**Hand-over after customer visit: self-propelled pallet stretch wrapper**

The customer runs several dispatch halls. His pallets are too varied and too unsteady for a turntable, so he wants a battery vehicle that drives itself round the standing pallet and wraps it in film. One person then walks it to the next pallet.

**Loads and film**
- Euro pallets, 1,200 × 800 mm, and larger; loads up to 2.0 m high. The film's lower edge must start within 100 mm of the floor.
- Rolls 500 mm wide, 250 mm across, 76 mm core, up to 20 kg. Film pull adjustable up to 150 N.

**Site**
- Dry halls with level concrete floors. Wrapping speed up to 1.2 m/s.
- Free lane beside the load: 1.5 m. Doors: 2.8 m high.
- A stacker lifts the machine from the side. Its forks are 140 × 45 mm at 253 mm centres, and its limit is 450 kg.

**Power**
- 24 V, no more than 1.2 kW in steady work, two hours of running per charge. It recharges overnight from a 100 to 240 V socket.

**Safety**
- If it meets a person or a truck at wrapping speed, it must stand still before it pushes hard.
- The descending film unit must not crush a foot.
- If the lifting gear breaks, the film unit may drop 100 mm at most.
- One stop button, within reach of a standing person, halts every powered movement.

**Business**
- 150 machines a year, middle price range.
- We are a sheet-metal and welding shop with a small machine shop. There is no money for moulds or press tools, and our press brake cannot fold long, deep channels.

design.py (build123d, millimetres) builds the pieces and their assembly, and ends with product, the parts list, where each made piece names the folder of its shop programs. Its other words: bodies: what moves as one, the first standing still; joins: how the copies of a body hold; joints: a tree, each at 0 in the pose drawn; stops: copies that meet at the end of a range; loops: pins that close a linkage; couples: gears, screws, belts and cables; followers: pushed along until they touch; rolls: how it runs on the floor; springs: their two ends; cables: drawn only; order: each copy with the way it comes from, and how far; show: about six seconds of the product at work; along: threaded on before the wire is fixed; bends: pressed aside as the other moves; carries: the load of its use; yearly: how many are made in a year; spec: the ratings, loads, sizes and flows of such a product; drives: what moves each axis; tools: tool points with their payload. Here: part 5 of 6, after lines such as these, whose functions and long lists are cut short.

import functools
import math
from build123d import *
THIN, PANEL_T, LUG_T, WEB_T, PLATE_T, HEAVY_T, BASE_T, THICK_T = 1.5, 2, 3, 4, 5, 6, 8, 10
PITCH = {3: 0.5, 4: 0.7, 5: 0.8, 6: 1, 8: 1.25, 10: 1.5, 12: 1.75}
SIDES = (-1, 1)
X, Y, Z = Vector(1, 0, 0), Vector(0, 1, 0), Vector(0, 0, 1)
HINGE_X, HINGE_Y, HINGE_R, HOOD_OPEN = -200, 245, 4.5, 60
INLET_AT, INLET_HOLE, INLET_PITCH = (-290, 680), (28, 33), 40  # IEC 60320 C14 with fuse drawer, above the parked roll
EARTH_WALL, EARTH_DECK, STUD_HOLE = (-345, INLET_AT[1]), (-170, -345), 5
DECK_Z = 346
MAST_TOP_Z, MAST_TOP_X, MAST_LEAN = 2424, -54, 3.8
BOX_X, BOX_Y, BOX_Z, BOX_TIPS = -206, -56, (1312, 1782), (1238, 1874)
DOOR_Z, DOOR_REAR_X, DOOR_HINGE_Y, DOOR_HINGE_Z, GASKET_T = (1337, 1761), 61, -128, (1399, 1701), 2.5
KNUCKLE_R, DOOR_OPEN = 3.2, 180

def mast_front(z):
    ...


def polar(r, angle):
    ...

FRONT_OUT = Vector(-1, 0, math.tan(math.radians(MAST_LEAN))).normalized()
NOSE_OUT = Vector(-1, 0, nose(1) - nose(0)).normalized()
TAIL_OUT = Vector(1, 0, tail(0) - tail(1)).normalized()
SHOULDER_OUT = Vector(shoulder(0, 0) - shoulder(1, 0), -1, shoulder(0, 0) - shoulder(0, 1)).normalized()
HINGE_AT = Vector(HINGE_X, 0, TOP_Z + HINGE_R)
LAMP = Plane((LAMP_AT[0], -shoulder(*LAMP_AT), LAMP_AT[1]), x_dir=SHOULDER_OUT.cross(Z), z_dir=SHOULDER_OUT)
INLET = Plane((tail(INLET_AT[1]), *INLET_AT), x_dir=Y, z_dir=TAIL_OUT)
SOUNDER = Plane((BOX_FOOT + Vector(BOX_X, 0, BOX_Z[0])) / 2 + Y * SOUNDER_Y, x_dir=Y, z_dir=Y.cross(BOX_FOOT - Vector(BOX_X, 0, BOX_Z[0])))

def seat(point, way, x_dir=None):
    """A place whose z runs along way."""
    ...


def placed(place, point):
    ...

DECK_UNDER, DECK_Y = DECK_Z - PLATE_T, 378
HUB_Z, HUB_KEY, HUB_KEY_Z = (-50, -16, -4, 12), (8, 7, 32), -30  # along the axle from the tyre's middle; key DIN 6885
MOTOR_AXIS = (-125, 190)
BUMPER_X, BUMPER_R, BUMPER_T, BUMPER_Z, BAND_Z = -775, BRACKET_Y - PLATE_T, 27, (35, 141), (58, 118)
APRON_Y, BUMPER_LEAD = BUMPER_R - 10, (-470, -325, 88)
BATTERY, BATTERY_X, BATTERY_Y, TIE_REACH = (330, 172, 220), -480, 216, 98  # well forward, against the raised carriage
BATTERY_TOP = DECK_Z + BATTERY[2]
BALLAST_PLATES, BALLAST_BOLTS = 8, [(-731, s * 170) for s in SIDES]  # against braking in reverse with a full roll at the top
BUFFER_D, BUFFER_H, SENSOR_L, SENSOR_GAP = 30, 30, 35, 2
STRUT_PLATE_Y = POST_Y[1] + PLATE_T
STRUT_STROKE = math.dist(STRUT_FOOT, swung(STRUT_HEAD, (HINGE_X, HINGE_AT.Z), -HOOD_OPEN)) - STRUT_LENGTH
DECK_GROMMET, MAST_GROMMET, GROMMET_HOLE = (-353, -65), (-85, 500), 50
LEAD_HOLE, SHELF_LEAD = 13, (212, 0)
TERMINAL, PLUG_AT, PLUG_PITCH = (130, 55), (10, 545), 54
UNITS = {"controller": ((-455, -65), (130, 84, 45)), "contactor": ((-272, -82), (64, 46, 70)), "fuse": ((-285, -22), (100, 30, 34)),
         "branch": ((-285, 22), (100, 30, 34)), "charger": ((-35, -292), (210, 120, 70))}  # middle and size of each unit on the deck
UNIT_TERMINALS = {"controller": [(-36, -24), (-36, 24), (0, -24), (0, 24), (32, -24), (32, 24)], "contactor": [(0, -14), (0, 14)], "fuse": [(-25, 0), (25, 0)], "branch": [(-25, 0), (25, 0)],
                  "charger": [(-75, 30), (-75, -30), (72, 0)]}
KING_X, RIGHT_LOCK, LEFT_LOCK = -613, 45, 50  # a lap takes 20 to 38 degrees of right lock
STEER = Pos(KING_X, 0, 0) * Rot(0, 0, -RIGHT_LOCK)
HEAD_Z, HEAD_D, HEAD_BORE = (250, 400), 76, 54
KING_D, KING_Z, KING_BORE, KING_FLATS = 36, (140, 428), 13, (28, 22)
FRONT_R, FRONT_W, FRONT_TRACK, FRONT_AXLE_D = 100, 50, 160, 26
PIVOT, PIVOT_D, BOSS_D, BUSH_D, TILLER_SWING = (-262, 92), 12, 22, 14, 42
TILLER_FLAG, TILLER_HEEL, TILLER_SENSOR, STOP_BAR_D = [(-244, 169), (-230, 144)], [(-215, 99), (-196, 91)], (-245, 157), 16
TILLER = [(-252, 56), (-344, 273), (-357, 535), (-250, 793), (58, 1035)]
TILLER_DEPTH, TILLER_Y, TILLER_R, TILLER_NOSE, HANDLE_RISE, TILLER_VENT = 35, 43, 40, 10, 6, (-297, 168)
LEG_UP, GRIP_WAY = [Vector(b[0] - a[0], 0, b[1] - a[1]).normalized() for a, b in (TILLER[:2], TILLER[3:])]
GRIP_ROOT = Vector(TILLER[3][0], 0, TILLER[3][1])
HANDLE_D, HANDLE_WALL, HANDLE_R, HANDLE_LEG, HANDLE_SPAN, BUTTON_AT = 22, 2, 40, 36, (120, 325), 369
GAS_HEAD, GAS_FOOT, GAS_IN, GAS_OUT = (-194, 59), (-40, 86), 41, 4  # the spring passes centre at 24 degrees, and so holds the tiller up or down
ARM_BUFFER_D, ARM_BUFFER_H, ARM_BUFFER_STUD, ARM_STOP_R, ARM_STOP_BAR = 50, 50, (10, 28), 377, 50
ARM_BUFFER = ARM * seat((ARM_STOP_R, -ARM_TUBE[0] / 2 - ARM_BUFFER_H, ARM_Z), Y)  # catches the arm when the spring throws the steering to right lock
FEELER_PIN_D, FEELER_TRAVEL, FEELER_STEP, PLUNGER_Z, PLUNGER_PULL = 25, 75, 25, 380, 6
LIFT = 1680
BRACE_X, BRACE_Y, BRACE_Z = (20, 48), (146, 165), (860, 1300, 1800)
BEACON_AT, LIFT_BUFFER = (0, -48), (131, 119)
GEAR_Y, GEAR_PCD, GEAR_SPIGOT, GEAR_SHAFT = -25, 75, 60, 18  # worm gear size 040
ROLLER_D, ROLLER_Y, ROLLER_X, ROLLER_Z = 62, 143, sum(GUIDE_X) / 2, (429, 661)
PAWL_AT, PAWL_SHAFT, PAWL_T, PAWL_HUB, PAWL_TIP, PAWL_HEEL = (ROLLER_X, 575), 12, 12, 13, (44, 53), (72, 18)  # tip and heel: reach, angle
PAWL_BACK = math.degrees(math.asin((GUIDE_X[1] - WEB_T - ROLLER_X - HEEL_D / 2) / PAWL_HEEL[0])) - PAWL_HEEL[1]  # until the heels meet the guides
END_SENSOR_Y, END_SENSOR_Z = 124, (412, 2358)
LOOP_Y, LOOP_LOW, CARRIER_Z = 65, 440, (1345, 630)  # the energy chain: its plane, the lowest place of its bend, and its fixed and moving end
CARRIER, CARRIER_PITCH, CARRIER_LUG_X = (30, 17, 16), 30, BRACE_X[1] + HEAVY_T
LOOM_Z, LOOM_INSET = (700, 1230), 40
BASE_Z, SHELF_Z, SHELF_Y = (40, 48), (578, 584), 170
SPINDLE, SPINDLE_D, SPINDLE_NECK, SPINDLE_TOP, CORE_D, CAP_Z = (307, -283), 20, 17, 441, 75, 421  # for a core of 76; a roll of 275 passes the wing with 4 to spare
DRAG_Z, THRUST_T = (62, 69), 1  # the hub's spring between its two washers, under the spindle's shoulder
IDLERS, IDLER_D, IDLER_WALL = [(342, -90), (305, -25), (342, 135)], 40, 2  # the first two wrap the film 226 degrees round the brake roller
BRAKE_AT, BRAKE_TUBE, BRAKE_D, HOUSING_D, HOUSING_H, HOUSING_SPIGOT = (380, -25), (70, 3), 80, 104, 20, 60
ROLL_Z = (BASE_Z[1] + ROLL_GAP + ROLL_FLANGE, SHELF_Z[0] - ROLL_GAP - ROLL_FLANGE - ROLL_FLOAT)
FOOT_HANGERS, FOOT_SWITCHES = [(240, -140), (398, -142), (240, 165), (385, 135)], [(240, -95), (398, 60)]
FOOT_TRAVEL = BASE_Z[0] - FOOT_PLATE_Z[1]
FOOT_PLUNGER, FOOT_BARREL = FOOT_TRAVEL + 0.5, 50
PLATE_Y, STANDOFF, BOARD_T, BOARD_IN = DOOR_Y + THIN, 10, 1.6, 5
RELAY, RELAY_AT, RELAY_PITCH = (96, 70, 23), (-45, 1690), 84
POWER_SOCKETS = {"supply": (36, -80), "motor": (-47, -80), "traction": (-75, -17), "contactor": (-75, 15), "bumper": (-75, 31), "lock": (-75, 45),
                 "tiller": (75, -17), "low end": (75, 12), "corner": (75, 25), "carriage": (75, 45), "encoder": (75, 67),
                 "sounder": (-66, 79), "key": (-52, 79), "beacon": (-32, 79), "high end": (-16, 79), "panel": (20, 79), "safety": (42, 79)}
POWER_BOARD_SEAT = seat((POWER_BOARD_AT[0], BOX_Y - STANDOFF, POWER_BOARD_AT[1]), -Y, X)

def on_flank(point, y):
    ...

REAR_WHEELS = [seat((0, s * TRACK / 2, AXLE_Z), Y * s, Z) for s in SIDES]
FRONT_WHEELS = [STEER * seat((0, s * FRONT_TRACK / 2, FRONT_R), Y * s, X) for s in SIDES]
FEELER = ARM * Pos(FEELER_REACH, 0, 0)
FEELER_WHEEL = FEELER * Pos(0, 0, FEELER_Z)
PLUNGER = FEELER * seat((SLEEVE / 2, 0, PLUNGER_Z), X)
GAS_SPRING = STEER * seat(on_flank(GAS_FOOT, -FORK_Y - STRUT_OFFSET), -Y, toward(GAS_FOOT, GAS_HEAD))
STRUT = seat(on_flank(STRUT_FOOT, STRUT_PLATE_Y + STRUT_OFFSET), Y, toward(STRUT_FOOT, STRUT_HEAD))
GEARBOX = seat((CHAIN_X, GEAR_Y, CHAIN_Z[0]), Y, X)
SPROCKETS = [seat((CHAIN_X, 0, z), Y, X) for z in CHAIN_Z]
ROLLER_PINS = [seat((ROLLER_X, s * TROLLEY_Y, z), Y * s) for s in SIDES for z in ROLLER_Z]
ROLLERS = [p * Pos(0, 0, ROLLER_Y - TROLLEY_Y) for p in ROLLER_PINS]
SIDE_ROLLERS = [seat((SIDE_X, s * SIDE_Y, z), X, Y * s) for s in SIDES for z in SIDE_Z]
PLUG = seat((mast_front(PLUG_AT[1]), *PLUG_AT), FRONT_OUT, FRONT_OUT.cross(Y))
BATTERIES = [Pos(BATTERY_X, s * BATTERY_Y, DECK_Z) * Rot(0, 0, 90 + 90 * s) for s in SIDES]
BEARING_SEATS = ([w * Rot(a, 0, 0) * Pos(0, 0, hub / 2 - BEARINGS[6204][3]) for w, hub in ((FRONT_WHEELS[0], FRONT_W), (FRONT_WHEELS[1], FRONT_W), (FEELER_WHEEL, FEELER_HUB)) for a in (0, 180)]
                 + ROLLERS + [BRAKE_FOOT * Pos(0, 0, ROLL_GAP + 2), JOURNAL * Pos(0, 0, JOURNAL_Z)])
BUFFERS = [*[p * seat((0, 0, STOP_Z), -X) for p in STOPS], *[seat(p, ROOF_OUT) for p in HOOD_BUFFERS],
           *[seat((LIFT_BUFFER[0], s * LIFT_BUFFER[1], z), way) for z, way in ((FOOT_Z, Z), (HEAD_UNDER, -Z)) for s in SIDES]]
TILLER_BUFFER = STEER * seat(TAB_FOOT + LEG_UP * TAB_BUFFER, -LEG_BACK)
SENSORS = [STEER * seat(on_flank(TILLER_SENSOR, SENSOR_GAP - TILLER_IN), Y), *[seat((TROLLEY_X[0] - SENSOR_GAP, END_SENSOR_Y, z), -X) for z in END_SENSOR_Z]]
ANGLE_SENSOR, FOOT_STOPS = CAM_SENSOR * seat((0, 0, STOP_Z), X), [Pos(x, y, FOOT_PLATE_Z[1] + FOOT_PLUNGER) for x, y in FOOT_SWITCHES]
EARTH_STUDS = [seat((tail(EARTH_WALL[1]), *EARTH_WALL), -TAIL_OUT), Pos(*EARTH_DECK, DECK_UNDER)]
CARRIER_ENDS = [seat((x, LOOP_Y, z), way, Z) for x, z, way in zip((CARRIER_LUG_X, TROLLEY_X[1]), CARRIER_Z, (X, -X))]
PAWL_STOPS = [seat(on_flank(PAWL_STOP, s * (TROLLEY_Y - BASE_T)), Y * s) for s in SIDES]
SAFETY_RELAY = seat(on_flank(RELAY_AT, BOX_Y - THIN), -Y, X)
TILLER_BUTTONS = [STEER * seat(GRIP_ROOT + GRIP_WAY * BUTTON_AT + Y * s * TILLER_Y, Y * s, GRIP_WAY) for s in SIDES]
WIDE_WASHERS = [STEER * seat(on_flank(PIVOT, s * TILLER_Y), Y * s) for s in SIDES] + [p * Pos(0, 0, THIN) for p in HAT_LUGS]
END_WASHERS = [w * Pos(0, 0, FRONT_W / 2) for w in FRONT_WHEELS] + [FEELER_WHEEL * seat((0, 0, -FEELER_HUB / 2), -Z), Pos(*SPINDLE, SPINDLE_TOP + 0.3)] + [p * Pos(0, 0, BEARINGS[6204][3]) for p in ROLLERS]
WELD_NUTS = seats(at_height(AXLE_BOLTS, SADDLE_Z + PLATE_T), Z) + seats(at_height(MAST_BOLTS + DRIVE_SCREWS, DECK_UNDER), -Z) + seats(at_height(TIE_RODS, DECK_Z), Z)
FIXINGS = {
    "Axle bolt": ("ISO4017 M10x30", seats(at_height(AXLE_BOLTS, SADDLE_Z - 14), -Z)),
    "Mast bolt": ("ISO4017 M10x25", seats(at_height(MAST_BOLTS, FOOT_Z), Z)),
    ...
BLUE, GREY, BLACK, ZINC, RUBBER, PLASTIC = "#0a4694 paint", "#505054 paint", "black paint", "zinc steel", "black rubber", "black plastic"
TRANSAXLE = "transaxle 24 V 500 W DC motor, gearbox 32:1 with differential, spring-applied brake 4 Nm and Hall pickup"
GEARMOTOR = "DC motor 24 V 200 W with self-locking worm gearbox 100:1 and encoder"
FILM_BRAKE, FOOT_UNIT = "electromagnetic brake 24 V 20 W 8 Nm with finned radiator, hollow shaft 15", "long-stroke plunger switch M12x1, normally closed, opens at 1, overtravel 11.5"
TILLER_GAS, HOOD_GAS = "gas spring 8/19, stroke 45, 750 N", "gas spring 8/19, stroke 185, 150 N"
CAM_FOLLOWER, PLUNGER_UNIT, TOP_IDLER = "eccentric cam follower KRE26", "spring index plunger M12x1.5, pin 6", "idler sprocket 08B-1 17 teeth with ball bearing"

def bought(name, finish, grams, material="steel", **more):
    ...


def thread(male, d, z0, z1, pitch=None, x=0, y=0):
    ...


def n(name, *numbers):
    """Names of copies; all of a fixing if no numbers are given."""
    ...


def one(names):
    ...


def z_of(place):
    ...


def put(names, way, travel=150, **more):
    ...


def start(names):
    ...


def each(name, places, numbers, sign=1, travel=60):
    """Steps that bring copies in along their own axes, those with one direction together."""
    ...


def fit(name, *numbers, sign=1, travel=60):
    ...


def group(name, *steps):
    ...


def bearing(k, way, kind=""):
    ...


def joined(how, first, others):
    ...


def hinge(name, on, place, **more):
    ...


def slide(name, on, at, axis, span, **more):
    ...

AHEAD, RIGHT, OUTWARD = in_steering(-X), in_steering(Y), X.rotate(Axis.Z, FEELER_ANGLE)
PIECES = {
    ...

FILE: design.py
    "Thrust washer": bought("hardened thrust washer AS 1730", "steel", 3.7),
    "Hub spring": bought("multi-wave spring 30 x 24, free height 12, 130 N at 5", "blackened steel", 6),
    "Hub key": bought("parallel key DIN 6885 A 8 x 7 x 32", "steel", 13),
    "Sprocket key": bought("parallel key DIN 6885 A 6 x 6 x 25", "steel", 7),
    "Brake key": bought("parallel key DIN 6885 A 5 x 5 x 25", "steel", 5),
    "Pawl pin": bought("spring pin ISO 8752 4 x 24", "blackened steel", 1.6),
    "Wave washer": bought("wave washer 12.2 x 16, free height 2.2", "blackened steel", 0.2),
    "Door spacer": bought("spacer washer 5.3 x 10 x 2", "white plastic", 0.2, "PA6"),
    "Hanger screw": bought("shoulder screw ISO 7379 8 x 20 M6", "blackened steel", 16, threads=[thread(True, 6, 0, -11)]),
    "Eyebolt": bought("eyebolt M10 x 50", ZINC, 65, threads=[thread(True, 10, 20, 70)]),
    "Lifting eye": bought("lifting eye bolt DIN 580 M10", "blackened steel", 105, threads=[thread(True, 10, 0, -17)]),
    "Rubber buffer": bought("rubber buffer 30 x 30 with steel stud M8", RUBBER, 38, "rubber", threads=[thread(True, 8, 0, -8)]),
    "Tiller buffer": bought("rubber buffer 30 x 40, 55 Shore A, with steel stud M8", RUBBER, 46, "rubber", threads=[thread(True, 8, 0, -8)]),
    "Arm buffer": bought("rubber buffer 50 x 50, 55 Shore A, with steel stud M10", RUBBER, 150, "rubber", threads=[thread(True, ARM_BUFFER_STUD[0], 0, -ARM_BUFFER_STUD[1])]),
    "Pivot bush": bought("flanged plain bush 12 x 14 x 11", "#c8b070 plastic", 1, "acetal (POM)"),
    "Friction washer": bought("friction washer 70 x 17 x 2", "brown plastic", 12, "phenolic laminate"),
    "Feeler knob": bought("mushroom knob 44 with stud M8", PLASTIC, 45, "PA6", threads=[thread(True, 8, 0, -14)]),
    "Plunger body": bought(PLUNGER_UNIT, "blackened steel", 22, threads=[thread(True, 12, 0, -11, 1.5)]),
    "Plunger pin": bought(PLUNGER_UNIT, PLASTIC, 16),
    "Fixed leaf": bought("butt hinge 50 x 52", "stainless steel", 32),
    "Hood leaf": bought("butt hinge 50 x 52", "blackened steel", 26),
    **{name: bought("cabinet hinge 50 x 30", "#12305c paint", grams) for name, grams in (("Box leaf", 14), ("Door leaf", 8))},
    "Tiller spring tube": bought(TILLER_GAS, "stainless steel", 110),
    "Tiller spring rod": bought(TILLER_GAS, "chrome", 40),
    "Strut tube": bought(HOOD_GAS, BLACK, 210),
    "Strut rod": bought(HOOD_GAS, "chrome", 95),
    "Bumper pad": bought("safety contact bumper 106 x 27, covered foam, two normally closed channels", "#1c1c1c plastic", 1600, "foam"),
    "Transaxle case": bought(TRANSAXLE, "aluminium", 12000, "aluminium"),
    "Traction motor": bought(TRANSAXLE, BLACK, 6500),
    "Traction brake": bought(TRANSAXLE, ZINC, 1300),
    "Half shaft": bought(TRANSAXLE, "steel", 580, threads=[thread(False, 8, HUB_Z[3] - 0.5, HUB_Z[3] - 18.5)]),
    "Rear rim": bought("drive wheel 320 x 100, solid tyre on split rim", ZINC, 2000),
    "Rear tyre": bought("drive wheel 320 x 100, solid tyre on split rim", RUBBER, 4600, "rubber"),
    "Front centre": bought("wheel 200 x 50, rubber on steel centre", ZINC, 800),
    "Front tyre": bought("wheel 200 x 50, rubber on steel centre", RUBBER, 950, "rubber"),
    "Feeler centre": bought("wheel 320 x 110, ribbed air tyre on steel centre", ZINC, 1100),
    "Feeler tyre": bought("wheel 320 x 110, ribbed air tyre on steel centre", RUBBER, 1400, "rubber"),
    "Lift gearbox": bought(GEARMOTOR, "aluminium", 2300, "aluminium", threads=[thread(False, 6, 0, -12, None, *polar(GEAR_PCD / 2, 45 + 90 * k)) for k in range(4)]),
    "Lift motor": bought(GEARMOTOR, BLACK, 3100),
    "Lift shaft": bought(GEARMOTOR, "steel", 320),
    "Drive sprocket": bought("sprocket 08B-1 17 teeth, bore 18 with keyway", "blackened steel", 480, threads=[{"male": False, "d": 6, "pitch": 1, "from": [22, 0, 15], "to": [GEAR_SHAFT / 2 + 2.8, 0, 15]}]),
    "Top sprocket": bought(TOP_IDLER, "blackened steel", 300),
    "Top sprocket hub": bought(TOP_IDLER, "steel", 90),
    "Lift chain": bought("roller chain 08B-1, 315 links", "blackened steel", 2780),
    "Chain link": bought("connecting link with attachments K2 for roller chain 08B-1", "blackened steel", 18),
    "Side roller stud": bought(CAM_FOLLOWER, "steel", 28, threads=[thread(True, 10, -10, -23, 1)]),
    "Side roller": bought(CAM_FOLLOWER, "steel", 32),
    "Brake stator": bought(FILM_BRAKE, BLACK, 1900),
    "Brake rotor": bought(FILM_BRAKE, "steel", 250),
    "Battery": bought("AGM battery 12 V 100 Ah", "#3c3f44 plastic", 31000, "ABS"),
    "Battery plug": bought("battery connector pair, 2 poles 120 A", "red plastic", 120, "PC"),
    "Main fuse": bought("fuse 80 A in holder", PLASTIC, 90, "PA6"),
    "Branch fuse": bought("fuse 20 A in holder", PLASTIC, 70, "PA6"),
    "Contactor": bought("DC contactor 100 A with mirror contact, coil 24 V 7 W", PLASTIC, 380, "PA6"),
    "Traction controller": bought("traction motor controller 24 V 70 A with brake output", PLASTIC, 450, "aluminium"),
    "Safety relay": bought("two-channel safety relay 24 V 2 W, monitored reset, two force-guided outputs 6 A", "yellow plastic", 160, "PA6"),
    "Charger": bought("battery charger 100-240 V to 24 V 12 A with drive lock contact", "aluminium", 1900, "aluminium"),
    "Mains inlet": bought("mains inlet IEC C14 with fuse T 6.3 A", PLASTIC, 20, "PA6"),
    "Carriage plug": bought("junction box with latched 8-pole plug", "grey plastic", 140, "PA6"),
    "Sensor": bought("inductive proximity switch M12x1 24 V, range 4", "chrome", 24, "brass", threads=[thread(True, 12, 1, SENSOR_L, 1)]),
    "Angle sensor": bought("analogue inductive sensor M12x1 24 V, 0 to 10 V over 10", "chrome", 24, "brass", threads=[thread(True, 12, 1, SENSOR_L, 1)]),
    "Foot switch": bought(FOOT_UNIT, "chrome", 32, "brass", threads=[thread(True, 12, 1, FOOT_BARREL, 1)]),
    "Foot switch pin": bought(FOOT_UNIT, "steel", 3),
    "Photocell": bought("diffuse photocell M18x1 24 V, range 1000", PLASTIC, 30, "ABS", threads=[thread(True, 18, 1, 55, 1)]),
    "Photocell nut": bought("lock nut M18x1 for sensors", PLASTIC, 4, "PA6", threads=[thread(False, 18, 0, 9, 1)]),
    "Tiller button": bought("push button M16x1 24 V", "#2a2a2a plastic", 25, "PA6", threads=[thread(True, 16, 0, -25, 1)]),
    "Stop button": bought("emergency stop button 22 mm, two normally closed contacts", "red plastic", 60, "PA6", threads=[thread(True, 22, 0, -40, 1.5)]),
    "Reset button": bought("push button 22 mm, two contacts", PLASTIC, 30, "PA6", threads=[thread(True, 22, 0, -40, 1.5)]),
    "Key switch": bought("key switch 22 mm", PLASTIC, 70, "PA6", threads=[thread(True, 22, 0, -40, 1.5)]),
    "Charging lamp": bought("LED pilot lamp 24 V 0.5 W with two-hole flange", "#b0ab98 plastic", 25, "PC"),
    "Ring nut": bought("ring nut M22x1.5 for panel devices", PLASTIC, 3, "PA6", threads=[thread(False, 22, 0, 7, 1.5)]),
    "Beacon": bought("LED beacon 24 V 3 W with hollow stud M10x1", "clear", 45, "PC", threads=[thread(True, 10, 0, -16, 1)]),
    "Sounder": bought("panel sounder 24 V 1 W", PLASTIC, 80, "ABS"),
    "Keypad": bought("membrane keypad, 15 keys, self-adhesive", "#c6cfe0 plastic", 35, "PET"),
    "Display": bought("LCD module 20 x 4, 5 V", "#3c64d2 plastic", 75, "glass"),
    "Loom clamp": bought("cable tie 50 on self-adhesive base 25 x 25", PLASTIC, 5, "PA6"),
    "Carrier end": bought("end bracket of energy chain 10 x 10, radius 38, with strain relief; the pair comes with 1,200 of chain", PLASTIC, 8, "PA6"),
    "Slot brush": bought("self-adhesive strip brush 32 x 1.5", PLASTIC, 90, "PA6", flexible=True),
    "Deck grommet": bought("cable grommet 50 x 5", RUBBER, 12, "rubber"),
    "Mast grommet": bought("cable grommet 50 x 3", RUBBER, 11, "rubber"),
    **{f"{name} grommet": bought(f"cable grommet {LEAD_HOLE} x {t}", RUBBER, 1.3, "rubber") for name, t in (("Apron", LUG_T), ("Shelf", HEAVY_T))},
}

BODIES = {
    "frame": [],
    **{name: n("Half shaft", k) + n("Hub key", k) + n("Wheel hub", k) + n("Hub washer", k) + n("Rear rim", k) + n("Rear tyre", k) + n("End screw", k) + n("Hub bolt", *range(6 * k - 5, 6 * k + 1))
       for k, name in enumerate(("left wheel", "right wheel"), 1)},
    "steering": one("Kingpin, Kingpin spacer, Kingpin shim, Kingpin washer, Kingpin nut, Steering lever, Spring post, Steering bridge, Tiller buffer, Stop bar, Front axle, Pivot boss, Arm pad, Inner arm, Arm crank, Outer arm, Feeler sleeve, Plunger body, Eye stud, Stud screw, Sensor, Sensor nut")
    + [c for name in ("Kingpin inner ring", "Steering cheek", "Pivot bush", "Crush tube", "Arm bolt", "Front spacer", "End washer") for c in n(name, 1, 2)]
    + n("Inner ring", 1, 2, 3, 4) + n("End screw", 3, 4),
    **{name: n("Front centre", k) + n("Front tyre", k) + n("Outer ring", 2 * k - 1, 2 * k) for k, name in enumerate(("left front wheel", "right front wheel"), 1)},
    "tiller": one("Tiller front, Tiller back, Tiller cap, Tiller pin") + [c for name in ("Tiller cheek", "Handle", "Tiller button", "Pin screw", "Wide washer") for c in n(name, 1, 2)] + ["Eye stud-2", "Stud screw-2"],
    "tiller spring": ["Tiller spring tube-1"], "tiller spring rod": ["Tiller spring rod-1"],
    "plunger": ["Plunger pin-1"],
    "feeler height": one("Feeler pin, Feeler spacer, Feeler knob") + n("Inner ring", 5, 6) + ["End washer-3", "End screw-5"],
    "feeler wheel": one("Feeler centre, Feeler tyre") + n("Outer ring", 5, 6),
    "hood": one("Hood, Hood tray, Strut lug") + n("Hood leaf", 1, 2) + n("Hinge screw", 1, 2, 3, 4) + n("Hinge nut", 1, 2, 3, 4) + ["Eye stud-4", "Stud screw-4"],
    "door": one("Control door, Door gasket, Keypad plate, Keypad, Display, Panel board, Stop button, Reset button") + n("Door leaf", 1, 2) + n("Door spacer", 1, 2) + n("Ring nut", 1, 2) + n("Keypad screw") + n("Keypad nut")
    + n("Door hinge screw", 1, 2, 3, 4) + n("Door hinge nut", 1, 2, 3, 4) + n("Standoff", *range(1, 9)) + n("Board screw", *range(1, 9)),
    **{f"door screw {k}": n("Door screw", k) for k in (1, 2)},
    "strut": ["Strut tube-1"], "strut rod": ["Strut rod-1"],
    "drive sprocket": one("Lift shaft, Sprocket key, Drive sprocket, Sprocket set screw"),
    "top sprocket": ["Top sprocket-1"],
    "lift": one("Trolley plate, Spring peg, Pawl spring, Chain arm, Chain link, Cable duct, Carriage base, Carriage back, Carriage column, Carriage shelf, Shelf grommet, Photocell lug, Photocell, Photocell nut, Carriage plug, Brake cover, Brake lid, Brake roller pin, Brake housing, Brake stator, Roll spindle, Friction washer, Hub spring")
    + [c for name in ("Trolley side", "Trolley wing", "Pawl stop", "Back rib", "Thrust washer", "Foot switch") for c in n(name, 1, 2)] + [c for name in ("Roller pin", "Side roller lug", "Side roller stud", "Side roller nut", "Hat lug") for c in n(name, 1, 2, 3, 4)]
    + [c for name in ("Idler pin", "Idler inner ring") for c in n(name, *range(1, 7))] + n("Wave washer", 1, 2, 3) + n("End washer", 4, 5, 6, 7, 8) + n("Inner ring", 7, 8, 9, 10, 11)
    + n("Link screw") + n("Wing screw") + n("Brake screw") + n("Brake cover screw") + n("Base screw") + n("Pin screw", *range(3, 9)) + n("End screw", *range(6, 11))
    + n("Plug screw", 3, 4) + n("Carrier screw", 3, 4) + n("Wide washer", 3, 4, 5, 6) + n("Sensor nut", 5, 6) + ["Outer ring-12", "Carrier end-2"],
    "pawls": one("Pawl shaft, Pawl shoe") + n("Pawl", 1, 2) + n("Pawl pin"),
    **{f"roller {k}": n("Trolley roller", k) + n("Outer ring", 6 + k) for k in (1, 2, 3, 4)},
    **{f"side roller {k}": n("Side roller", k) for k in (1, 2, 3, 4)},
    **{f"idler {k}": n("Idler tube", k) + n("Idler end", 2 * k - 1, 2 * k) + n("Idler outer ring", 2 * k - 1, 2 * k) for k in (1, 2, 3)},
    "brake roller": one("Brake tube, Brake sleeve, Brake roller end, Brake journal, Brake key, Brake rotor") + ["Outer ring-11", "Inner ring-12"],
    "roll hub": ["Roll hub-1"], "roll cap": ["Roll cap-1"], "foot plate": ["Foot plate-1"] + n("Hanger screw", 1, 2, 3, 4) + n("Hanger nut"),
    **{f"foot switch {k}": n("Foot switch pin", k) for k in (1, 2)},
}

# Welds are MIG fillets and stitches; those on the hood, the box and the pocket are TIG and ground.
JOINS = [
    *joined("weld", "Deck-1", one("Left rail, Right rail, Steering head, Spring anchor, Cam lug") + n("Battery cleat", 1, 2, 3, 4) + n("Weld nut", *range(5, 17))
            + [c for name in ("Fork tunnel", "Cross member", "Steering stop", "Stop gusset", "Hood post", "Panel bracket") for c in n(name, 1, 2)]),
    *[[f"Steering stop-{k}", f"Stop gusset-{k}", "weld"] for k in (1, 2)],
    *[j for k in (1, 2) for j in joined("weld", f"Fork tunnel-{k}", "Left rail, Right rail, Left bumper bracket, Right bumper bracket") + joined("weld", f"Cross member-{k}", "Left rail, Right rail")],
    *joined("weld", "Apron-1", "Fork tunnel, Left bumper bracket, Right bumper bracket"), *joined("weld", "Arm stop-1", "Apron, Right bumper bracket"),
    *joined("weld", "Left rail-1", n("Weld nut", 1, 3)), *joined("weld", "Right rail-1", n("Weld nut", 2, 4)),
    *[j for k in (1, 2) for j in joined("weld", f"Steering cheek-{k}", "Kingpin, Front axle, Pivot boss, Stop bar, Steering bridge")],
    ["Kingpin-1", "Arm pad-1", "weld"], ["Steering lever-1", "Spring post-1", "weld"],
    *[j for k in (1, 2) for j in joined("weld", f"Tiller cheek-{k}", one("Tiller front, Tiller back, Tiller cap") + n("Handle", k))],
    *joined("weld", "Inner arm-1", n("Crush tube", 1, 2) + ["Arm crank-1"]), *joined("weld", "Outer arm-1", "Arm crank, Feeler sleeve"),
    *joined("weld", "Mast foot-1", one("Mast shell, Mast side, Cover lug") + n("Mast guide", 1, 2)),
    *joined("weld", "Mast shell-1", "Mast side, Mast guide, Mast collar, Control box"), *joined("weld", "Mast side-1", ["Mast guide-2", "Mast collar-1"]),
    *[j for k in (1, 2) for j in joined("weld", f"Mast guide-{k}", n("Guide brace", 1, 2, 3))], ["Guide brace-2", "Carrier lug-1", "weld"], *joined("weld", "Rear cover-1", n("Cover rib", 1, 2)),
    *joined("weld", "Mast guide-2", n("Sensor lug", 1, 2)), *joined("weld", "Control box-1", "Upper gusset, Lower gusset"),
    ["Mast head-1", "Eye boss-1", "weld"], ["Access plate-1", "Pocket-1", "weld"], *joined("weld", "Hood-1", "Hood tray, Strut lug"),
    *joined("weld", "Left panel-1", "Panel lug, Left rear wall"), *joined("weld", "Right panel-1", ["Panel lug-2", "Right rear wall-1"]),
    *joined("weld", "Trolley plate-1", n("Trolley side", 1, 2) + n("Trolley wing", 1, 2) + one("Chain arm, Cable duct")),
    *[j for k in (1, 2) for j in joined("weld", f"Trolley side-{k}", n("Roller pin", 2 * k - 1, 2 * k) + n("Side roller lug", 2 * k - 1, 2 * k) + n("Pawl stop", k))],
    *joined("weld", "Carriage base-1", "Carriage back, Carriage column"), *[j for k in (1, 2) for j in joined("weld", f"Back rib-{k}", "Carriage back, Carriage base")],
    *joined("weld", "Carriage shelf-1", one("Carriage back, Carriage column, Photocell lug") + n("Hat lug", 1, 2, 3, 4)),
    ["Brake tube-1", "Brake journal-1", "weld"], *joined("glue", "Brake tube-1", "Brake sleeve, Brake roller end"),
    *[j for k in (1, 2, 3) for j in joined("glue", f"Idler tube-{k}", n("Idler end", 2 * k - 1, 2 * k))],
    ["Bumper band-1", "Bumper pad-1", "glue"], ["Keypad plate-1", "Keypad-1", "glue"], *joined("glue", "Control door-1", ["Door gasket-1"] + n("Door spacer", 1, 2)),
    *joined("glue", "Rear cover-1", n("Slot brush", 1, 2)), *joined("glue", "Mast shell-1", n("Loom clamp", 1, 2)),
    *joined("press", "Steering head-1", n("Kingpin outer ring", 1, 2)), *joined("press", "Pivot boss-1", n("Pivot bush", 1, 2)),
    *[[hub, f"Outer ring-{k}", "press"] for k, hub in enumerate(n("Front centre", 1, 1, 2, 2) + n("Feeler centre", 1, 1) + n("Trolley roller", 1, 2, 3, 4) + one("Brake roller end, Brake housing"), 1)],
    *[[f"Idler end-{k}", f"Idler outer ring-{k}", "press"] for k in range(1, 7)],
    *joined("press", "Deck-1", n("Panel nut", 4, 8) + ["Earth stud-2"]), *joined("press", "Panel bracket-1", n("Panel nut", 1, 2)), *joined("press", "Panel bracket-2", n("Panel nut", 5, 6)),
    *joined("press", "Mast shell-1", n("Mast nut") + n("Plug nut") + ["Panel nut-3"]), ["Mast side-1", "Panel nut-7", "press"], ["Left rear wall-1", "Earth stud-1", "press"],
    *joined("press", "Left panel-1", n("Nose nut", 1, 2) + n("Hinge nut", 5, 6) + n("Lamp nut")), *joined("press", "Left rear wall-1", n("Inlet nut")), *joined("press", "Right panel-1", n("Nose nut", 3, 4) + n("Hinge nut", 7, 8)),
    *[[hub, pin, "press"] for hub, pin in zip(["Pawl shoe-1", *n("Pawl", 1, 2)], n("Pawl pin"))],
    *joined("press", "Hood-1", n("Hinge nut", 1, 2, 3, 4)), *joined("press", "Control door-1", n("Door hinge nut", 1, 2, 3, 4)),
    *joined("press", "Control box-1", n("Door hinge nut", 5, 6, 7, 8) + n("Sounder nut") + n("Relay stud") + n("Standoff", *range(9, 17))),
    *joined("press", "Keypad plate-1", n("Keypad nut") + n("Standoff", *range(1, 9))),
    *[[*one(f"{plate}, {name} grommet"), "snap"] for plate, name in (("Deck", "Deck"), ("Mast shell", "Mast"), ("Apron", "Apron"), ("Carriage shelf", "Shelf"))],
]

DOOR_SCREW_OUT = 13 * 360

JOINTS = [
    *[hinge(name, "frame", seat(w.position, -Y)) for name, w in zip(("left wheel", "right wheel"), REAR_WHEELS)],
    hinge("steering", "frame", Pos(KING_X, 0, sum(HEAD_Z) / 2), range=[0, RIGHT_LOCK + LEFT_LOCK]),
    *[hinge(name, "steering", seat(w.position, -RIGHT)) for name, w in zip(("left front wheel", "right front wheel"), FRONT_WHEELS)],
    hinge("tiller", "steering", STEER * seat(on_flank(PIVOT, 0), -Y), range=[0, TILLER_SWING]),
    # the gas springs' eyes turn freely, and the tiller uses only 10 of its spring's stroke; their loops set how far, and the ranges are outer bounds
    hinge("tiller spring", "steering", GAS_SPRING, range=[-60, 60]),
    slide("tiller spring rod", "tiller spring", GAS_SPRING.position, Plane(GAS_SPRING).x_dir, (-GAS_IN, GAS_OUT)),
    slide("plunger", "steering", PLUNGER.position, OUTWARD, (0, PLUNGER_PULL), holds_by=one("Plunger body, Plunger pin")),
    slide("feeler height", "steering", placed(FEELER, (0, 0, PLUNGER_Z)), Z, (-FEELER_TRAVEL, FEELER_TRAVEL), after={"plunger": PLUNGER_PULL}, holds_by=one("Plunger pin, Feeler pin")),
    hinge("feeler wheel", "feeler height", FEELER_WHEEL),
    hinge("hood", "frame", seat(HINGE_AT, Y), range=[0, HOOD_OPEN], after={"tiller": TILLER_SWING}),
    *[hinge(f"door screw {k}", "frame", p, type="screw", pitch=PITCH[5], range=[0, DOOR_SCREW_OUT], comes_out=True) for k, p in enumerate(FIXINGS["Door screw"][1], 1)],
    hinge("door", "frame", seat((BOX_X - KNUCKLE_R, DOOR_HINGE_Y, sum(DOOR_HINGE_Z) / 2), -Z), range=[0, DOOR_OPEN], after={f"door screw {k}": DOOR_SCREW_OUT for k in (1, 2)}, holds_by=one("Door screw, Control door")),
    hinge("strut", "frame", STRUT, range=[-40, 40]),
    slide("strut rod", "strut", STRUT.position, Plane(STRUT).x_dir, (0, STRUT_STROKE)),
    slide("lift", "frame", (ROLLER_X, 0, sum(ROLLER_Z) / 2), Z, (0, LIFT)),
    *[hinge(name, "frame", seat(p.position, -Y)) for name, p in zip(("drive sprocket", "top sprocket"), SPROCKETS)],
    # a slack chain lets the pawls swing the other way, into the rack and against their stops; the chain is rigid here, so only their way back is given
    hinge("pawls", "lift", seat(on_flank(PAWL_AT, 0), -Y), range=[0, PAWL_BACK]),
    *[hinge(f"roller {k}", "lift", p) for k, p in enumerate(ROLLERS, 1)],
    *[hinge(f"side roller {k}", "lift", p) for k, p in enumerate(SIDE_ROLLERS, 1)],
    *[hinge(f"idler {k}", "lift", Pos(x, y, sum(ROLL_Z) / 2)) for k, (x, y) in enumerate(IDLERS, 1)],
    hinge("brake roller", "lift", Pos(*BRAKE_AT, sum(ROLL_Z) / 2)),
    hinge("roll hub", "lift", Pos(*SPINDLE, DRAG_Z[0] - 6)),
    hinge("roll cap", "lift", Pos(*SPINDLE, CAP_Z + 10)),
    slide("foot plate", "lift", (*FOOT_HANGERS[0], sum(BASE_Z) / 2), Z, (0, FOOT_TRAVEL), holds_by="load"),
    *[slide(f"foot switch {k}", "lift", p.position, Z, (0, FOOT_PLUNGER)) for k, p in enumerate(FOOT_STOPS, 1)],
]


def idle_wheel(name, k, first):
    """A bought wheel with its two bearings pressed in."""
    ways = [z_of(p) for p in BEARING_SEATS[first - 1:first + 1]]
    return group(name.lower() + f" {k}", start(n(name + " centre", k) + n(name + " tyre", k)), bearing(first, ways[0]), put(n(name + " spacer", k), ways[1], 90), bearing(first + 1, ways[1]))


ORDER = [
    start("Deck"), *fit("Panel nut", 4, 8), *fit("Earth stud", 2, sign=-1), *each("Weld nut", WELD_NUTS, range(5, 17)),
    put(n("Fork tunnel", 1, 2), -Z), put("Steering head", Z, 200), put("Left rail, Right rail", -Z), put(n("Cross member", 1, 2), -Z),
    *each("Weld nut", WELD_NUTS, (1, 2, 3, 4)), put("Left bumper bracket, Right bumper bracket", -Z), put("Apron", -Z, 250), put("Arm stop", -X), put(n("Battery cleat", 1, 2, 3, 4), Z),
    put(n("Steering stop", 1, 2) + n("Hood post", 1, 2) + one("Spring anchor, Cam lug"), Z), put(n("Stop gusset", 1, 2), Z),
    *[step for k in (1, 2) for step in (group(f"bracket {k}", start(n("Panel bracket", k)), *fit("Panel nut", 4 * k - 3, 4 * k - 2)), put([f"@bracket {k}"], Z))],
    put("Deck grommet", Z, 40), put("Apron grommet", -X), *each("Rubber buffer", BUFFERS, (1, 2, 3, 4), travel=20), put("Arm buffer", z_of(ARM_BUFFER), 60),
    put("Angle sensor", z_of(ANGLE_SENSOR), 40), *fit("Sensor nut", 4, travel=25),
    put(one("Transaxle case, Traction motor, Traction brake") + n("Half shaft", 1, 2), -Z, 250), *fit("Axle bolt"), put(n("Hub key", 1, 2), Z, 20),
    *each("Wheel hub", REAR_WHEELS, (1, 2), travel=100), *each("Hub washer", REAR_WHEELS, (1, 2)), *fit("End screw", 1, 2),
    *[put(n("Rear rim", k) + n("Rear tyre", k), Y * s) for k, s in enumerate(SIDES, 1)], *fit("Hub bolt"),
    bearing(1, -Z, "kingpin "), put("Kingpin spacer", Z), bearing(2, Z, "kingpin "),
    group("steering",
          start("Kingpin"), put("Arm pad", Z, 250), put("Steering cheek", -RIGHT), put(["Steering cheek-2"], RIGHT), put("Front axle", RIGHT, 220), put("Pivot boss, Stop bar", RIGHT), put("Steering bridge", AHEAD, 250),
          put("Pivot bush", -RIGHT), put(["Pivot bush-2"], RIGHT), put("Tiller buffer", z_of(TILLER_BUFFER), 60), put("Sensor", -RIGHT), *fit("Sensor nut", 1, travel=25),
          put("Tiller spring tube, Tiller spring rod", -RIGHT), put("Eye stud", -RIGHT), *fit("Stud screw", 1, travel=18),
          idle_wheel("Front", 1, 1), put(["@front 1"], -RIGHT), idle_wheel("Front", 2, 3), put(["@front 2"], RIGHT), *each("End washer", END_WASHERS, (1, 2)), *fit("End screw", 3, 4),
          group("feeler", start("Inner arm"), put(n("Crush tube", 1, 2), Z), put("Arm crank", OUTWARD), put("Outer arm", OUTWARD), put("Feeler sleeve", OUTWARD),
                put("Feeler pin", -Z, 250), put("Feeler knob", Z), put("Plunger body, Plunger pin", OUTWARD),
                idle_wheel("Feeler", 1, 5), put(["@feeler 1"], -Z), *each("End washer", END_WASHERS, (3,)), *fit("End screw", 5)),
          put(["@feeler"], OUTWARD, 200), *fit("Arm bolt")),
    put(["@steering"], -Z, 400), put("Kingpin shim", Z),
    group("lever", start("Steering lever"), put("Spring post", Z)), put(["@lever"], Z), *fit("Kingpin washer"), *fit("Kingpin nut"),
    group("eyebolt", start("Eyebolt"), put("Eyebolt nut", X, 60)), put(["@eyebolt"], -X), *fit("Eyebolt nut", 2), put("Steering spring", Z),
    group("lift drive", start("Drive bracket"), put("Lift gearbox, Lift motor, Lift shaft", -Y), *fit("Gear screw"), put("Sprocket key", X, 20), put("Drive sprocket", Y), *fit("Sprocket set screw")),
    put(["@lift drive"], Z), *fit("Drive screw"),
    group("mast", start("Mast foot"), put(n("Mast guide", 1, 2), Z), put(n("Sensor lug", 1, 2) + n("Guide brace", 1, 2, 3), -X), put("Carrier lug", X), put("Cover lug", Z),
          group("mast shell", start("Mast shell"), *fit("Mast nut"), *fit("Plug nut"), *fit("Panel nut", 3)), put(["@mast shell"], -Y, 400),
          group("mast side", start("Mast side"), *fit("Panel nut", 7)), put(["@mast side"], Y), put("Mast collar", Z),
          group("control box", start("Control box"), *fit("Door hinge nut", 5, 6, 7, 8), *fit("Sounder nut"), *fit("Relay stud", sign=-1), *fit("Standoff", *range(9, 17)), put("Upper gusset, Lower gusset", -Y)),
          put(["@control box"], -X, 250), put("Mast grommet", FRONT_OUT, 40),
          put(n("Loom clamp", 1, 2), -FRONT_OUT, 60), put("Carrier end", X), *fit("Carrier screw", 1, 2), *each("Rubber buffer", BUFFERS, (5, 6)), put(n("Sensor", 2, 3), -X, 60), *[{"put": n("Sensor nut", k), "path": [[-45, 0, 0], [0, -60, 0], [250, 0, 0]]} for k in (2, 3)]),
    put(["@mast"], Z, 400), *fit("Mast bolt"),
    group("trolley", start("Trolley plate"), put(n("Trolley side", 1, 2) + ["Chain arm-1"], -X), put(n("Trolley wing", 1, 2), X), put("Cable duct", Z), *each("Roller pin", ROLLER_PINS, (1, 2, 3, 4)), *each("Pawl stop", PAWL_STOPS, (1, 2)),
          *[put(n("Side roller lug", 2 * k - 1, 2 * k), Y * s) for k, s in enumerate(SIDES, 1)],
          *[put(n("Side roller stud", k) + n("Side roller", k), X, 30) for k in (1, 2, 3, 4)], *fit("Side roller nut"), put(["Carrier end-2"], -X), *fit("Carrier screw", 3, 4),
          *[step for k, p in enumerate(ROLLERS, 1) for step in (group(f"roller {k}", start(n("Trolley roller", k)), bearing(6 + k, z_of(p))), put([f"@roller {k}"], z_of(p)))],
          *each("End washer", END_WASHERS, (5, 6, 7, 8)), *fit("End screw", 7, 8, 9, 10), put("Chain link", -X, 30), *fit("Link screw"),
          *fit("Spring peg"), put("Pawl spring", -X), put("Pawl shoe", -X), put("Pawl shaft", Y, 300), *[put(n("Pawl", k), Y * s) for k, s in enumerate(SIDES, 1)], *fit("Pawl pin")),
    put(["@trolley"], Z, 2100),  # with the pawls pinned back, until the chain is taut
    group("mast head", start("Mast head"), put("Eye boss", Z), *each("Rubber buffer", BUFFERS, (7, 8)), put("Beacon", Z), *fit("Beacon nut"),
          group("top sprocket", start("Sprocket yoke"), *[{"put": n("Tension screw", k), "path": [[0, 0, -58], [60 * s, 0, 0]]} for k, s in enumerate(SIDES, 1)],
                put("Top sprocket, Top sprocket hub", X), *fit("Sprocket bolt"), *fit("Sprocket nut")), put(["@top sprocket"], -Z), *fit("Tension nut")),
    put(["@mast head"], Z, 200), *fit("Head screw"), {"put": ["Lift chain-1"], "in_place": "threaded"},
    put("Light band", Z), *fit("Band screw"), put("Mast cap", Z), put("Lifting eye", Z),
    group("rear cover", start("Rear cover"), put(n("Cover rib", 1, 2), -X), put(n("Slot brush", 1, 2), -X)), put(["@rear cover"], X), *fit("Rear cover screw"),
    group("carriage", start("Carriage base"), put("Carriage back, Carriage column", Z), put(n("Back rib", 1, 2), Z, 700), put("Carriage shelf", X, 250), put(n("Hat lug", 1, 2, 3, 4) + ["Photocell lug-1"], Z), put("Shelf grommet", Z),
          *[step for k, side in enumerate((-Y, X, Y), 1) for step in (
              group(f"idler {k}", start(n("Idler tube", k)), *[s for e, way in ((2 * k - 1, -Z), (2 * k, Z)) for s in (put(n("Idler end", e), way), bearing(e, way, "idler "))],
                    put(n("Wave washer", k), Z), put(n("Idler pin", 2 * k), Z), put(n("Idler pin", 2 * k - 1), -Z)),
              put([f"@idler {k}"], side, 160))], *fit("Pin screw", *range(3, 9)),
          group("brake roller", start("Brake tube"), put("Brake journal", Z), put("Brake sleeve", -Z, 540), put("Brake roller end", -Z), bearing(11, -Z), put("Brake roller pin", -Z)),
          put(["@brake roller"], X), *fit("Base screw", 2), put("Brake housing", Z), bearing(12, Z), put("Brake key", X, 20), put("Brake stator, Brake rotor", Z), *fit("Brake screw"),
          group("spindle", start("Roll spindle"), put(["Thrust washer-2"], -Z), put("Hub spring", -Z), put("Thrust washer", -Z), put("Roll hub", -Z), put("Friction washer", -Z), put("Roll cap", Z), *each("End washer", END_WASHERS, (4,)), *fit("End screw", 6)),
          put(["@spindle"], Z), *fit("Base screw", 1), *[put(n("Foot switch", k) + n("Foot switch pin", k), Z) for k in (1, 2)],
          *[{"put": n("Sensor nut", k), "path": [[0, 0, 60], aside]} for k, aside in ((5, [60, -300, 0]), (6, [100, 0, 0]))],
          *[{"put": n("Hanger screw", k), "path": [[0, 0, 70], [0, math.copysign(300, y), 0]]} for k, (_, y) in enumerate(FOOT_HANGERS, 1)], put("Foot plate", -Z), *fit("Hanger nut"),
          put("Photocell", Y), *fit("Photocell nut"), put("Carriage plug", Z), *fit("Plug screw", 3, 4), put("Brake cover", Z, 200), put("Brake lid", X + Z),
          *each("Wide washer", WIDE_WASHERS, (3, 4, 5, 6)), *fit("Brake cover screw")),
    put(["@carriage"], X, 300), *fit("Wing screw"),
    put("Sounder", SOUNDER.z_dir), *fit("Sounder screw"), put("Power board", -Y, 40), *fit("Board screw", *range(9, 17)), put("Safety relay", -Y), *fit("Relay nut"),
    put("Key switch", -Y), {"put": ["Ring nut-3"], "path": [[0, 42, 0], [0, 0, -90], [0, -200, 0]]},
    group("door", start("Keypad plate"), *fit("Keypad nut"), *fit("Standoff", *range(1, 9)), put("Keypad", -Y), put("Panel board, Display", Y), *fit("Board screw", *range(1, 9)),
          put("Stop button, Reset button", -Y), put(n("Ring nut", 1, 2), Y), put("Control door", -Y), *fit("Door hinge nut", 1, 2, 3, 4, travel=20), *fit("Keypad screw"), put("Door gasket", Y), put(n("Door spacer", 1, 2), Y)),
    put(["@door"], -Y), *fit("Door screw"), *[put(n("Box leaf", k) + n("Door leaf", k), -X) for k in (1, 2)], *fit("Door hinge screw"),
    put("Traction controller, Contactor, Main fuse, Branch fuse, Charger", Z), *fit("Unit screw"), *fit("Earth nut", 2), put("Battery plug", FRONT_OUT), *fit("Plug screw", 1, 2),
    *fit("Tie rod"), put(n("Battery", 1, 2), Z, 300), put(n("Battery bar", 1, 2), Z), *fit("Tie nut"),
    *[put(n("Ballast plate", k), Z) for k in range(1, BALLAST_PLATES + 1)], *fit("Ballast bolt"), *fit("Ballast nut"),
    put("Strut tube, Strut rod", Y), put(n("Eye stud", 3, 4), Y), *fit("Stud screw", 3),
    group("left panel", start("Left panel"), put("Panel lug, Left rear wall", Y, 250), *fit("Nose nut", 1, 2), *fit("Hinge nut", 5, 6), *fit("Inlet nut"), *fit("Lamp nut"), *fit("Earth stud", 1, sign=-1),
          put("Mains inlet", TAIL_OUT), *fit("Inlet screw"), *fit("Earth nut", 1), put("Charging lamp", SHOULDER_OUT), *fit("Lamp screw")),
    put(["@left panel"], -Y, 300),
    group("right panel", start("Right panel"), put(["Panel lug-2", "Right rear wall-1"], -Y, 250), *fit("Nose nut", 3, 4), *fit("Hinge nut", 7, 8)),
    {"put": ["@right panel"], "path": [[0, 12, 0], [0, 0, 120], [0, 150, 0], [0, 0, 500]]}, *fit("Panel screw"),
    group("hood", start("Hood"), put("Hood tray", -Z), put("Strut lug", -Z), *fit("Hinge nut", 1, 2, 3, 4),
          *[put(n("Hood leaf", k) + n("Fixed leaf", k), Z) for k in (1, 2)], *fit("Hinge screw", 1, 2, 3, 4)),
    {"put": ["@hood"], "path": [[0, 0, 300], [-300, 0, 0]]}, *fit("Hinge screw", 5, 6, 7, 8),
    {"put": ["Stud screw-4"], "path": [[0, WEB_T - STRUT_PLATE_Y, 0], [0, 0, -215], [-600, 0, 0]]}, put("Nose panel", NOSE_OUT), *fit("Nose screw"),
    group("pocket", start("Access plate"), put("Pocket", FRONT_OUT)), put(["@pocket"], FRONT_OUT), *fit("Access screw", travel=200),
    group("tiller", start("Tiller cheek"), put("Tiller front, Tiller back", RIGHT), put("Tiller cap", RIGHT), put(["Tiller cheek-2"], RIGHT), put("Handle", -RIGHT), put(["Handle-2"], RIGHT),
          *each("Tiller button", TILLER_BUTTONS, (1, 2))),
    put(["@tiller"], AHEAD, 400), put("Tiller pin", RIGHT), *each("Wide washer", WIDE_WASHERS, (1, 2)), *fit("Pin screw", 1, 2), put(["Eye stud-2"], RIGHT, 30), *fit("Stud screw", 2),
    group("bumper", start("Bumper band"), put("Bumper pad", -X, 500)), put(["@bumper"], -Z, 200), *fit("Bumper screw"), *fit("Bumper nut", travel=30),
]

# ---------------------------------------------------------------- cables
# Rails
#   24 V, 80 A   two batteries in series > battery plug > main fuse > contactor > traction controller (70 A), in 16 mm2
#   24 V, 20 A   main fuse > branch fuse > power board and charger, in 2.5 mm2
#   24 V, 15 A   power board, F1 > relay K3 > lift bridge, and nothing else; relays 30 A, plugs XT60
#   24 V, 3 A    power board, F2 > key switch > safety relay, contactor coil, controller enable, sensors, relay coils, film brake, beacon and sounder
#   5 V, 1 A     step-down module on the power board > both processors, encoder and display; a 12 V regulator feeds the gate driver
#   100 to 240 V, 6.3 A   fused mains inlet > charger (24 V, 12 A); its contact locks the drives while it charges; the left flank and the deck each have an earth stud
# Drivers and inputs
#   traction motor (27 A, 55 A peak), its brake and Hall pickup: traction controller, commanded through socket "traction"
#   lift motor (7 A at work, 10 A rated, 15 A peak): relays K1 and K2, which short it at rest, and the PWM switch Q1 on a heat sink, limited by a shunt; socket "motor"; its encoder: socket "encoder"
#   film brake (0.8 A): PWM switch Q4: an input; both in the carriage cable, socket "carriage"
#   end and tiller sensors, tiller buttons: 24 V inputs, sockets "low end", "high end" and "tiller"; steering angle: an analogue input, socket "corner"
#   stop button: two channels into the safety relay, whose reset runs through the reset button and the contactor's mirror contact; socket "safety"
#     its first output holds K3 and the contactor, its second K1, K2 and the controller's enable; either one stops both drives, and the traction brake falls in
#   bumper: two channels, socket "bumper", hold the force-guided relays K4 and K5, one in each output; the tiller's back button bridges them while held, with forward still cut
#   foot switches: in series with the coil of K2 (down) alone, in the carriage cable; the carriage can always be raised off what it has met
#   keypad, display and reset button: panel board, linked by socket "panel"
# Ties along the walls and the slack in the tiller's and the door's loops are left out
def cable(d, finish, *runs):
    """Each run is a body and the corners of a way on it, which are rounded; from one run to the next the cable hangs free."""
    through = []
    for body, *corners in runs:
        corners = [Vector(p) for p in corners]
        legs = [b - a for a, b in zip(corners, corners[1:])]
        slopes = [0, *(math.tan(math.radians(a.get_angle(b) / 2)) for a, b in zip(legs, legs[1:])), 0]
        room = [0.99 * leg.length / (s + t + 1e-9) for leg, s, t in zip(legs, slopes, slopes[1:])]
        cuts = [0, *(s * min(5 * d, a, b) for s, a, b in zip(slopes[1:], room, room[1:])), 0]
        for a, b, leg, first, last in zip(corners, corners[1:], legs, cuts, cuts[1:]):
            way = leg.normalized()
            ends = (a + way * first, b - way * last) if leg.length - first - last > 2 else (a + way * first if not first else b - way * last,)
            through += [[body, [round(v, 2) for v in p], [round(v, 4) for v in way]] for p in ends]
    return {"d": d, "finish": finish, "through": through}


def at_z(point, z):
    return Vector(point.X, point.Y, z)


def arch(a, b, z):
    """Up from one terminal, across at height z, and down to the other."""
    return [a, at_z(a, z), at_z(b, z), b]


def terminal(unit, k, aside=0):
    (x, y), (_, _, h) = UNITS[unit]
    u, v = UNIT_TERMINALS[unit][k]
    return Vector(x + u + aside, y + v, DECK_Z + h)


def pole(battery, end):
    return placed(BATTERIES[battery], (end * TERMINAL[0], TERMINAL[1], BATTERY[2] + 16))


def plugged(name, lane, aside=0):
    """The last two corners into a socket of the power board, from the plane y = lane."""
    foot = placed(POWER_BOARD_SEAT, (*POWER_SOCKETS[name], BOARD_T)) + (Z if abs(POWER_SOCKETS[name][0]) > 70 else X) * aside
    return [Vector(foot.X, lane, foot.Z), foot]


def lead(place, *depths):
    return [placed(place, (0, 0, z)) for z in depths]


def behind_front(y, z, inset):
    return Vector(mast_front(z) + inset, y, z)


def riser(column, row, name, aside=0):
    """Through the mast's grommet and up through both loom clamps to the power board."""
    y, z, inset = MAST_GROMMET[0] + 8 * column, MAST_GROMMET[1] + 8 * row, LOOM_INSET - 8 * row
    return [Vector(RISER_X, y, z), behind_front(y, z, inset), behind_front(y, LOOM_Z[1] + 40, inset), behind_front(y - 30, 1380, inset), *plugged(name, y - 30, aside)]


def from_lift_motor(point, row, name):
    """Joins the loom between its clamps."""
    first, way = placed(GEARBOX, point), riser(2, row, name, 0)
    return [first, at_z(first, LOOM_Z[0] + 60), behind_front(way[1].Y, sum(LOOM_Z) / 2, LOOM_INSET - 8 * row), *way[2:4], *plugged(name, -100)]


def to_riser(start_, column, row, name, aside=0):
    way = riser(column, row, name, aside)
    return [start_, at_z(start_, way[0].Z), *way]


def to_plug(side, end):
    """The two corners above (end -1) or below (end 1) one pole of the battery plug."""
    return [placed(PLUG, (end * x, 9 * side, 9)) for x in (40, 105 if end < 0 else 78)]


def steered(point, y):
    return placed(STEER, (point[0], y, point[1]))


def up_kingpin(y, x, column):
    """Between the steering's cheeks and up its hollow pin; the frame takes it above the nut."""
    top = steered((x, KING_Z[1]), y)
    return [steered((x, FRONT_R + 21), y), top], ("frame", *to_riser(at_z(top, KING_Z[1] + 45), column, 1, "tiller", 5 * column))


def button_lead(side):
    y, head = 3 * side, GRIP_ROOT + GRIP_WAY * BUTTON_AT
    inside = [steered((head.X, head.Z), side * (TILLER_Y - 25)), *[steered(p, y) for p in ((head.X, head.Z), *TILLER[3:0:-1], (-283, 130))]]
    turning, fixed = up_kingpin(y, 2, side)
    return cable(4, GREY_LEAD, ("tiller", *inside), ("steering", steered((-225, FRONT_R + 21), y), *turning), fixed)


def on_relay(x):
    """The last two corners into a terminal of the safety relay."""
    return [placed(SAFETY_RELAY, (x, -25, z)) for z in (RELAY[2] + 24, RELAY[2])]


def over_hinge(start_, way, end):
    """From the door into the box, twisting along the hinge line; it runs up (way 1) or down."""
    x, y, z = BOX_X + 12, start_[-1].Y, 1400 if way > 0 else 1730
    return cable(5, GREY_LEAD, ("door", *start_, (x + 40, y, z), (x, y, z), (x, y, z + 30 * way)), ("frame", (x, -104, z + 130 * way), (x, -104, z + 160 * way), *end))


def on_switch(k, aside, *heights):
    return lead(FOOT_STOPS[k] * Pos(aside, 0, FOOT_BARREL), *heights)


RED_LEAD, BLACK_LEAD, GREY_LEAD, EARTH_LEAD, RISER_X, DROP_Z = "red rubber", "black rubber", "grey rubber", "green rubber", -225, 432
DECK_HOLE = Vector(*DECK_GROMMET, DECK_Z)
MOTOR_BOX = Vector(MOTOR_AXIS[0] - 72, 75, MOTOR_AXIS[1])
CARRIER_WAYS = [[placed(p, (x, 0, CARRIER[2] / 2)) for x in (CARRIER[0] / 2, -CARRIER[0] / 2)] for p in CARRIER_ENDS]  # through each end bracket, downward
CARRIER_RUNS = [CARRIER_WAYS[0][1], at_z(CARRIER_WAYS[0][1], BRACE_Z[1] - 10)], [at_z(CARRIER_WAYS[1][1] - X * 3, LOOP_LOW), at_z(CARRIER_WAYS[1][1], LOOP_LOW + 18), CARRIER_WAYS[1][1]]
UNDER_FILM = BASE_Z[1] + 3
CABLES = [
    cable(9, BLACK_LEAD, ("frame", *arch(pole(0, -1), pole(1, 1), BATTERY_TOP + 55))),
    cable(9, RED_LEAD, ("frame", pole(0, 1), at_z(pole(0, 1), to_plug(-1, -1)[1].Z), *to_plug(-1, -1)[::-1])),
    cable(9, BLACK_LEAD, ("frame", pole(1, -1), at_z(pole(1, -1), to_plug(1, -1)[1].Z), *to_plug(1, -1)[::-1])),
    cable(9, RED_LEAD, ("frame", *to_plug(-1, 1), at_z(terminal("fuse", 1), to_plug(-1, 1)[1].Z), terminal("fuse", 1))),
    cable(9, BLACK_LEAD, ("frame", *to_plug(1, 1), at_z(terminal("controller", 3), to_plug(1, 1)[1].Z), terminal("controller", 3))),
    cable(9, RED_LEAD, ("frame", *arch(terminal("fuse", 0), terminal("contactor", 0), 452))),
    cable(9, RED_LEAD, ("frame", *arch(terminal("contactor", 1), terminal("controller", 2), 455))),
    *[cable(8, finish, ("frame", *arch(terminal("controller", k), at_z(DECK_HOLE + Y * 8 * s, MOTOR_BOX.Z + 10 * s), DROP_Z), MOTOR_BOX + Vector(-60, 15 * s, 10 * s), MOTOR_BOX + Vector(0, 15 * s, 10 * s)))
      for k, s, finish in ((4, -1, RED_LEAD), (5, 1, BLACK_LEAD))],
    cable(6, GREY_LEAD, ("frame", *arch(terminal("controller", 1), at_z(DECK_HOLE - X * 12, 225), DROP_Z + 12), (-260, 203, MOTOR_AXIS[1]), (MOTOR_AXIS[0] - 45, 203, MOTOR_AXIS[1]))),
    cable(6, GREY_LEAD, ("frame", *to_riser(terminal("controller", 0), -1, 0, "traction"))),
    cable(5, RED_LEAD, ("frame", *arch(terminal("fuse", 0, -4), terminal("branch", 0), 405))),
    cable(5, RED_LEAD, ("frame", *to_riser(terminal("branch", 1, -3), 1, -1, "supply", -2.5))),
    cable(5, BLACK_LEAD, ("frame", *to_riser(terminal("controller", 3, -4), 1, 0, "supply", 2.5))),
    cable(4, GREY_LEAD, ("frame", *to_riser(terminal("contactor", 0, 12) - Z * 8, -1, -1, "contactor"))),
    cable(4, GREY_LEAD, ("frame", *lead(ANGLE_SENSOR, SENSOR_L), *to_riser(lead(ANGLE_SENSOR, SENSOR_L + 17)[0], 0, 0, "corner"))),
    cable(4, GREY_LEAD, ("frame", (BUMPER_LEAD[0], -BUMPER_R, BUMPER_LEAD[2]), BUMPER_LEAD, (DECK_HOLE.X + 12, *BUMPER_LEAD[1:]), (DECK_HOLE.X + 12, DECK_HOLE.Y, BUMPER_LEAD[2]),
                         *to_riser(DECK_HOLE + X * 12, 0, -1, "bumper")[1:])),
    button_lead(-1), button_lead(1),
    cable(4, GREY_LEAD, ("steering", *lead(SENSORS[0], SENSOR_L, SENSOR_L + 14), steered((-150, TILLER_SENSOR[1]), 13), steered((-60, FRONT_R + 27), 0), *up_kingpin(0, -3, 0)[0]), up_kingpin(0, -3, 0)[1]),
    cable(7, BLACK_LEAD, ("frame", INLET.from_local_coords((0, 0, -22)), at_z(terminal("charger", 2), INLET_AT[1] + 14), terminal("charger", 2))),
    cable(3, EARTH_LEAD, ("frame", *[INLET.from_local_coords((-8, 0, z)) for z in (-22, -40)], *lead(EARTH_STUDS[0], 40, 12))),
    cable(3, EARTH_LEAD, ("frame", *lead(EARTH_STUDS[0] * Pos(0, 0, 9), 0), (60, EARTH_WALL[0], 440), *lead(EARTH_STUDS[1], 440 - DECK_UNDER, 12))),
    *[cable(5, finish, ("frame", *arch(terminal("charger", 0, 3 * s), Vector(-212 + 4 * s, terminal("charger", 0).Y, 0), z)[:3], (-212 + 4 * s, -125, z), at_z(end, z), end))
      for s, finish, end, z in ((1, RED_LEAD, terminal("branch", 1, 3), 476), (-1, BLACK_LEAD, terminal("controller", 3, 4), 483))],
    cable(4, GREY_LEAD, ("frame", terminal("charger", 1, -3), at_z(terminal("charger", 1, -3), MAST_GROMMET[1]), (RISER_X + 8, terminal("charger", 1).Y, MAST_GROMMET[1]),
                         riser(-2, 0, "lock")[0] + X * 8, *riser(-2, 0, "lock")[1:])),
    cable(4, GREY_LEAD, ("frame", terminal("charger", 1, 3), at_z(terminal("charger", 1, 3), 600), *lead(LAMP.location, -70, -40))),
    cable(8, BLACK_LEAD, ("frame", *from_lift_motor((-85, -210, -41), 0, "motor"))),
    cable(5, GREY_LEAD, ("frame", *from_lift_motor((-40, -242, -41), -1, "encoder"))),
    cable(4, GREY_LEAD, ("frame", *lead(SENSORS[1], SENSOR_L, 150), (-69, END_SENSOR_Y, 1800), (-69, -94, 1800), (-20, -94, 1650), *plugged("low end", -94))),
    cable(4, GREY_LEAD, ("frame", *lead(SENSORS[2], SENSOR_L, 110), (-29, END_SENSOR_Y, 1820), (-29, -90, 1820), (-70, -90, 1700), *plugged("high end", -90))),
    cable(4, GREY_LEAD, ("frame", (*BEACON_AT, MAST_TOP_Z - 16), (*BEACON_AT, 2300), (-65, -98, 1760), *plugged("beacon", -98))),
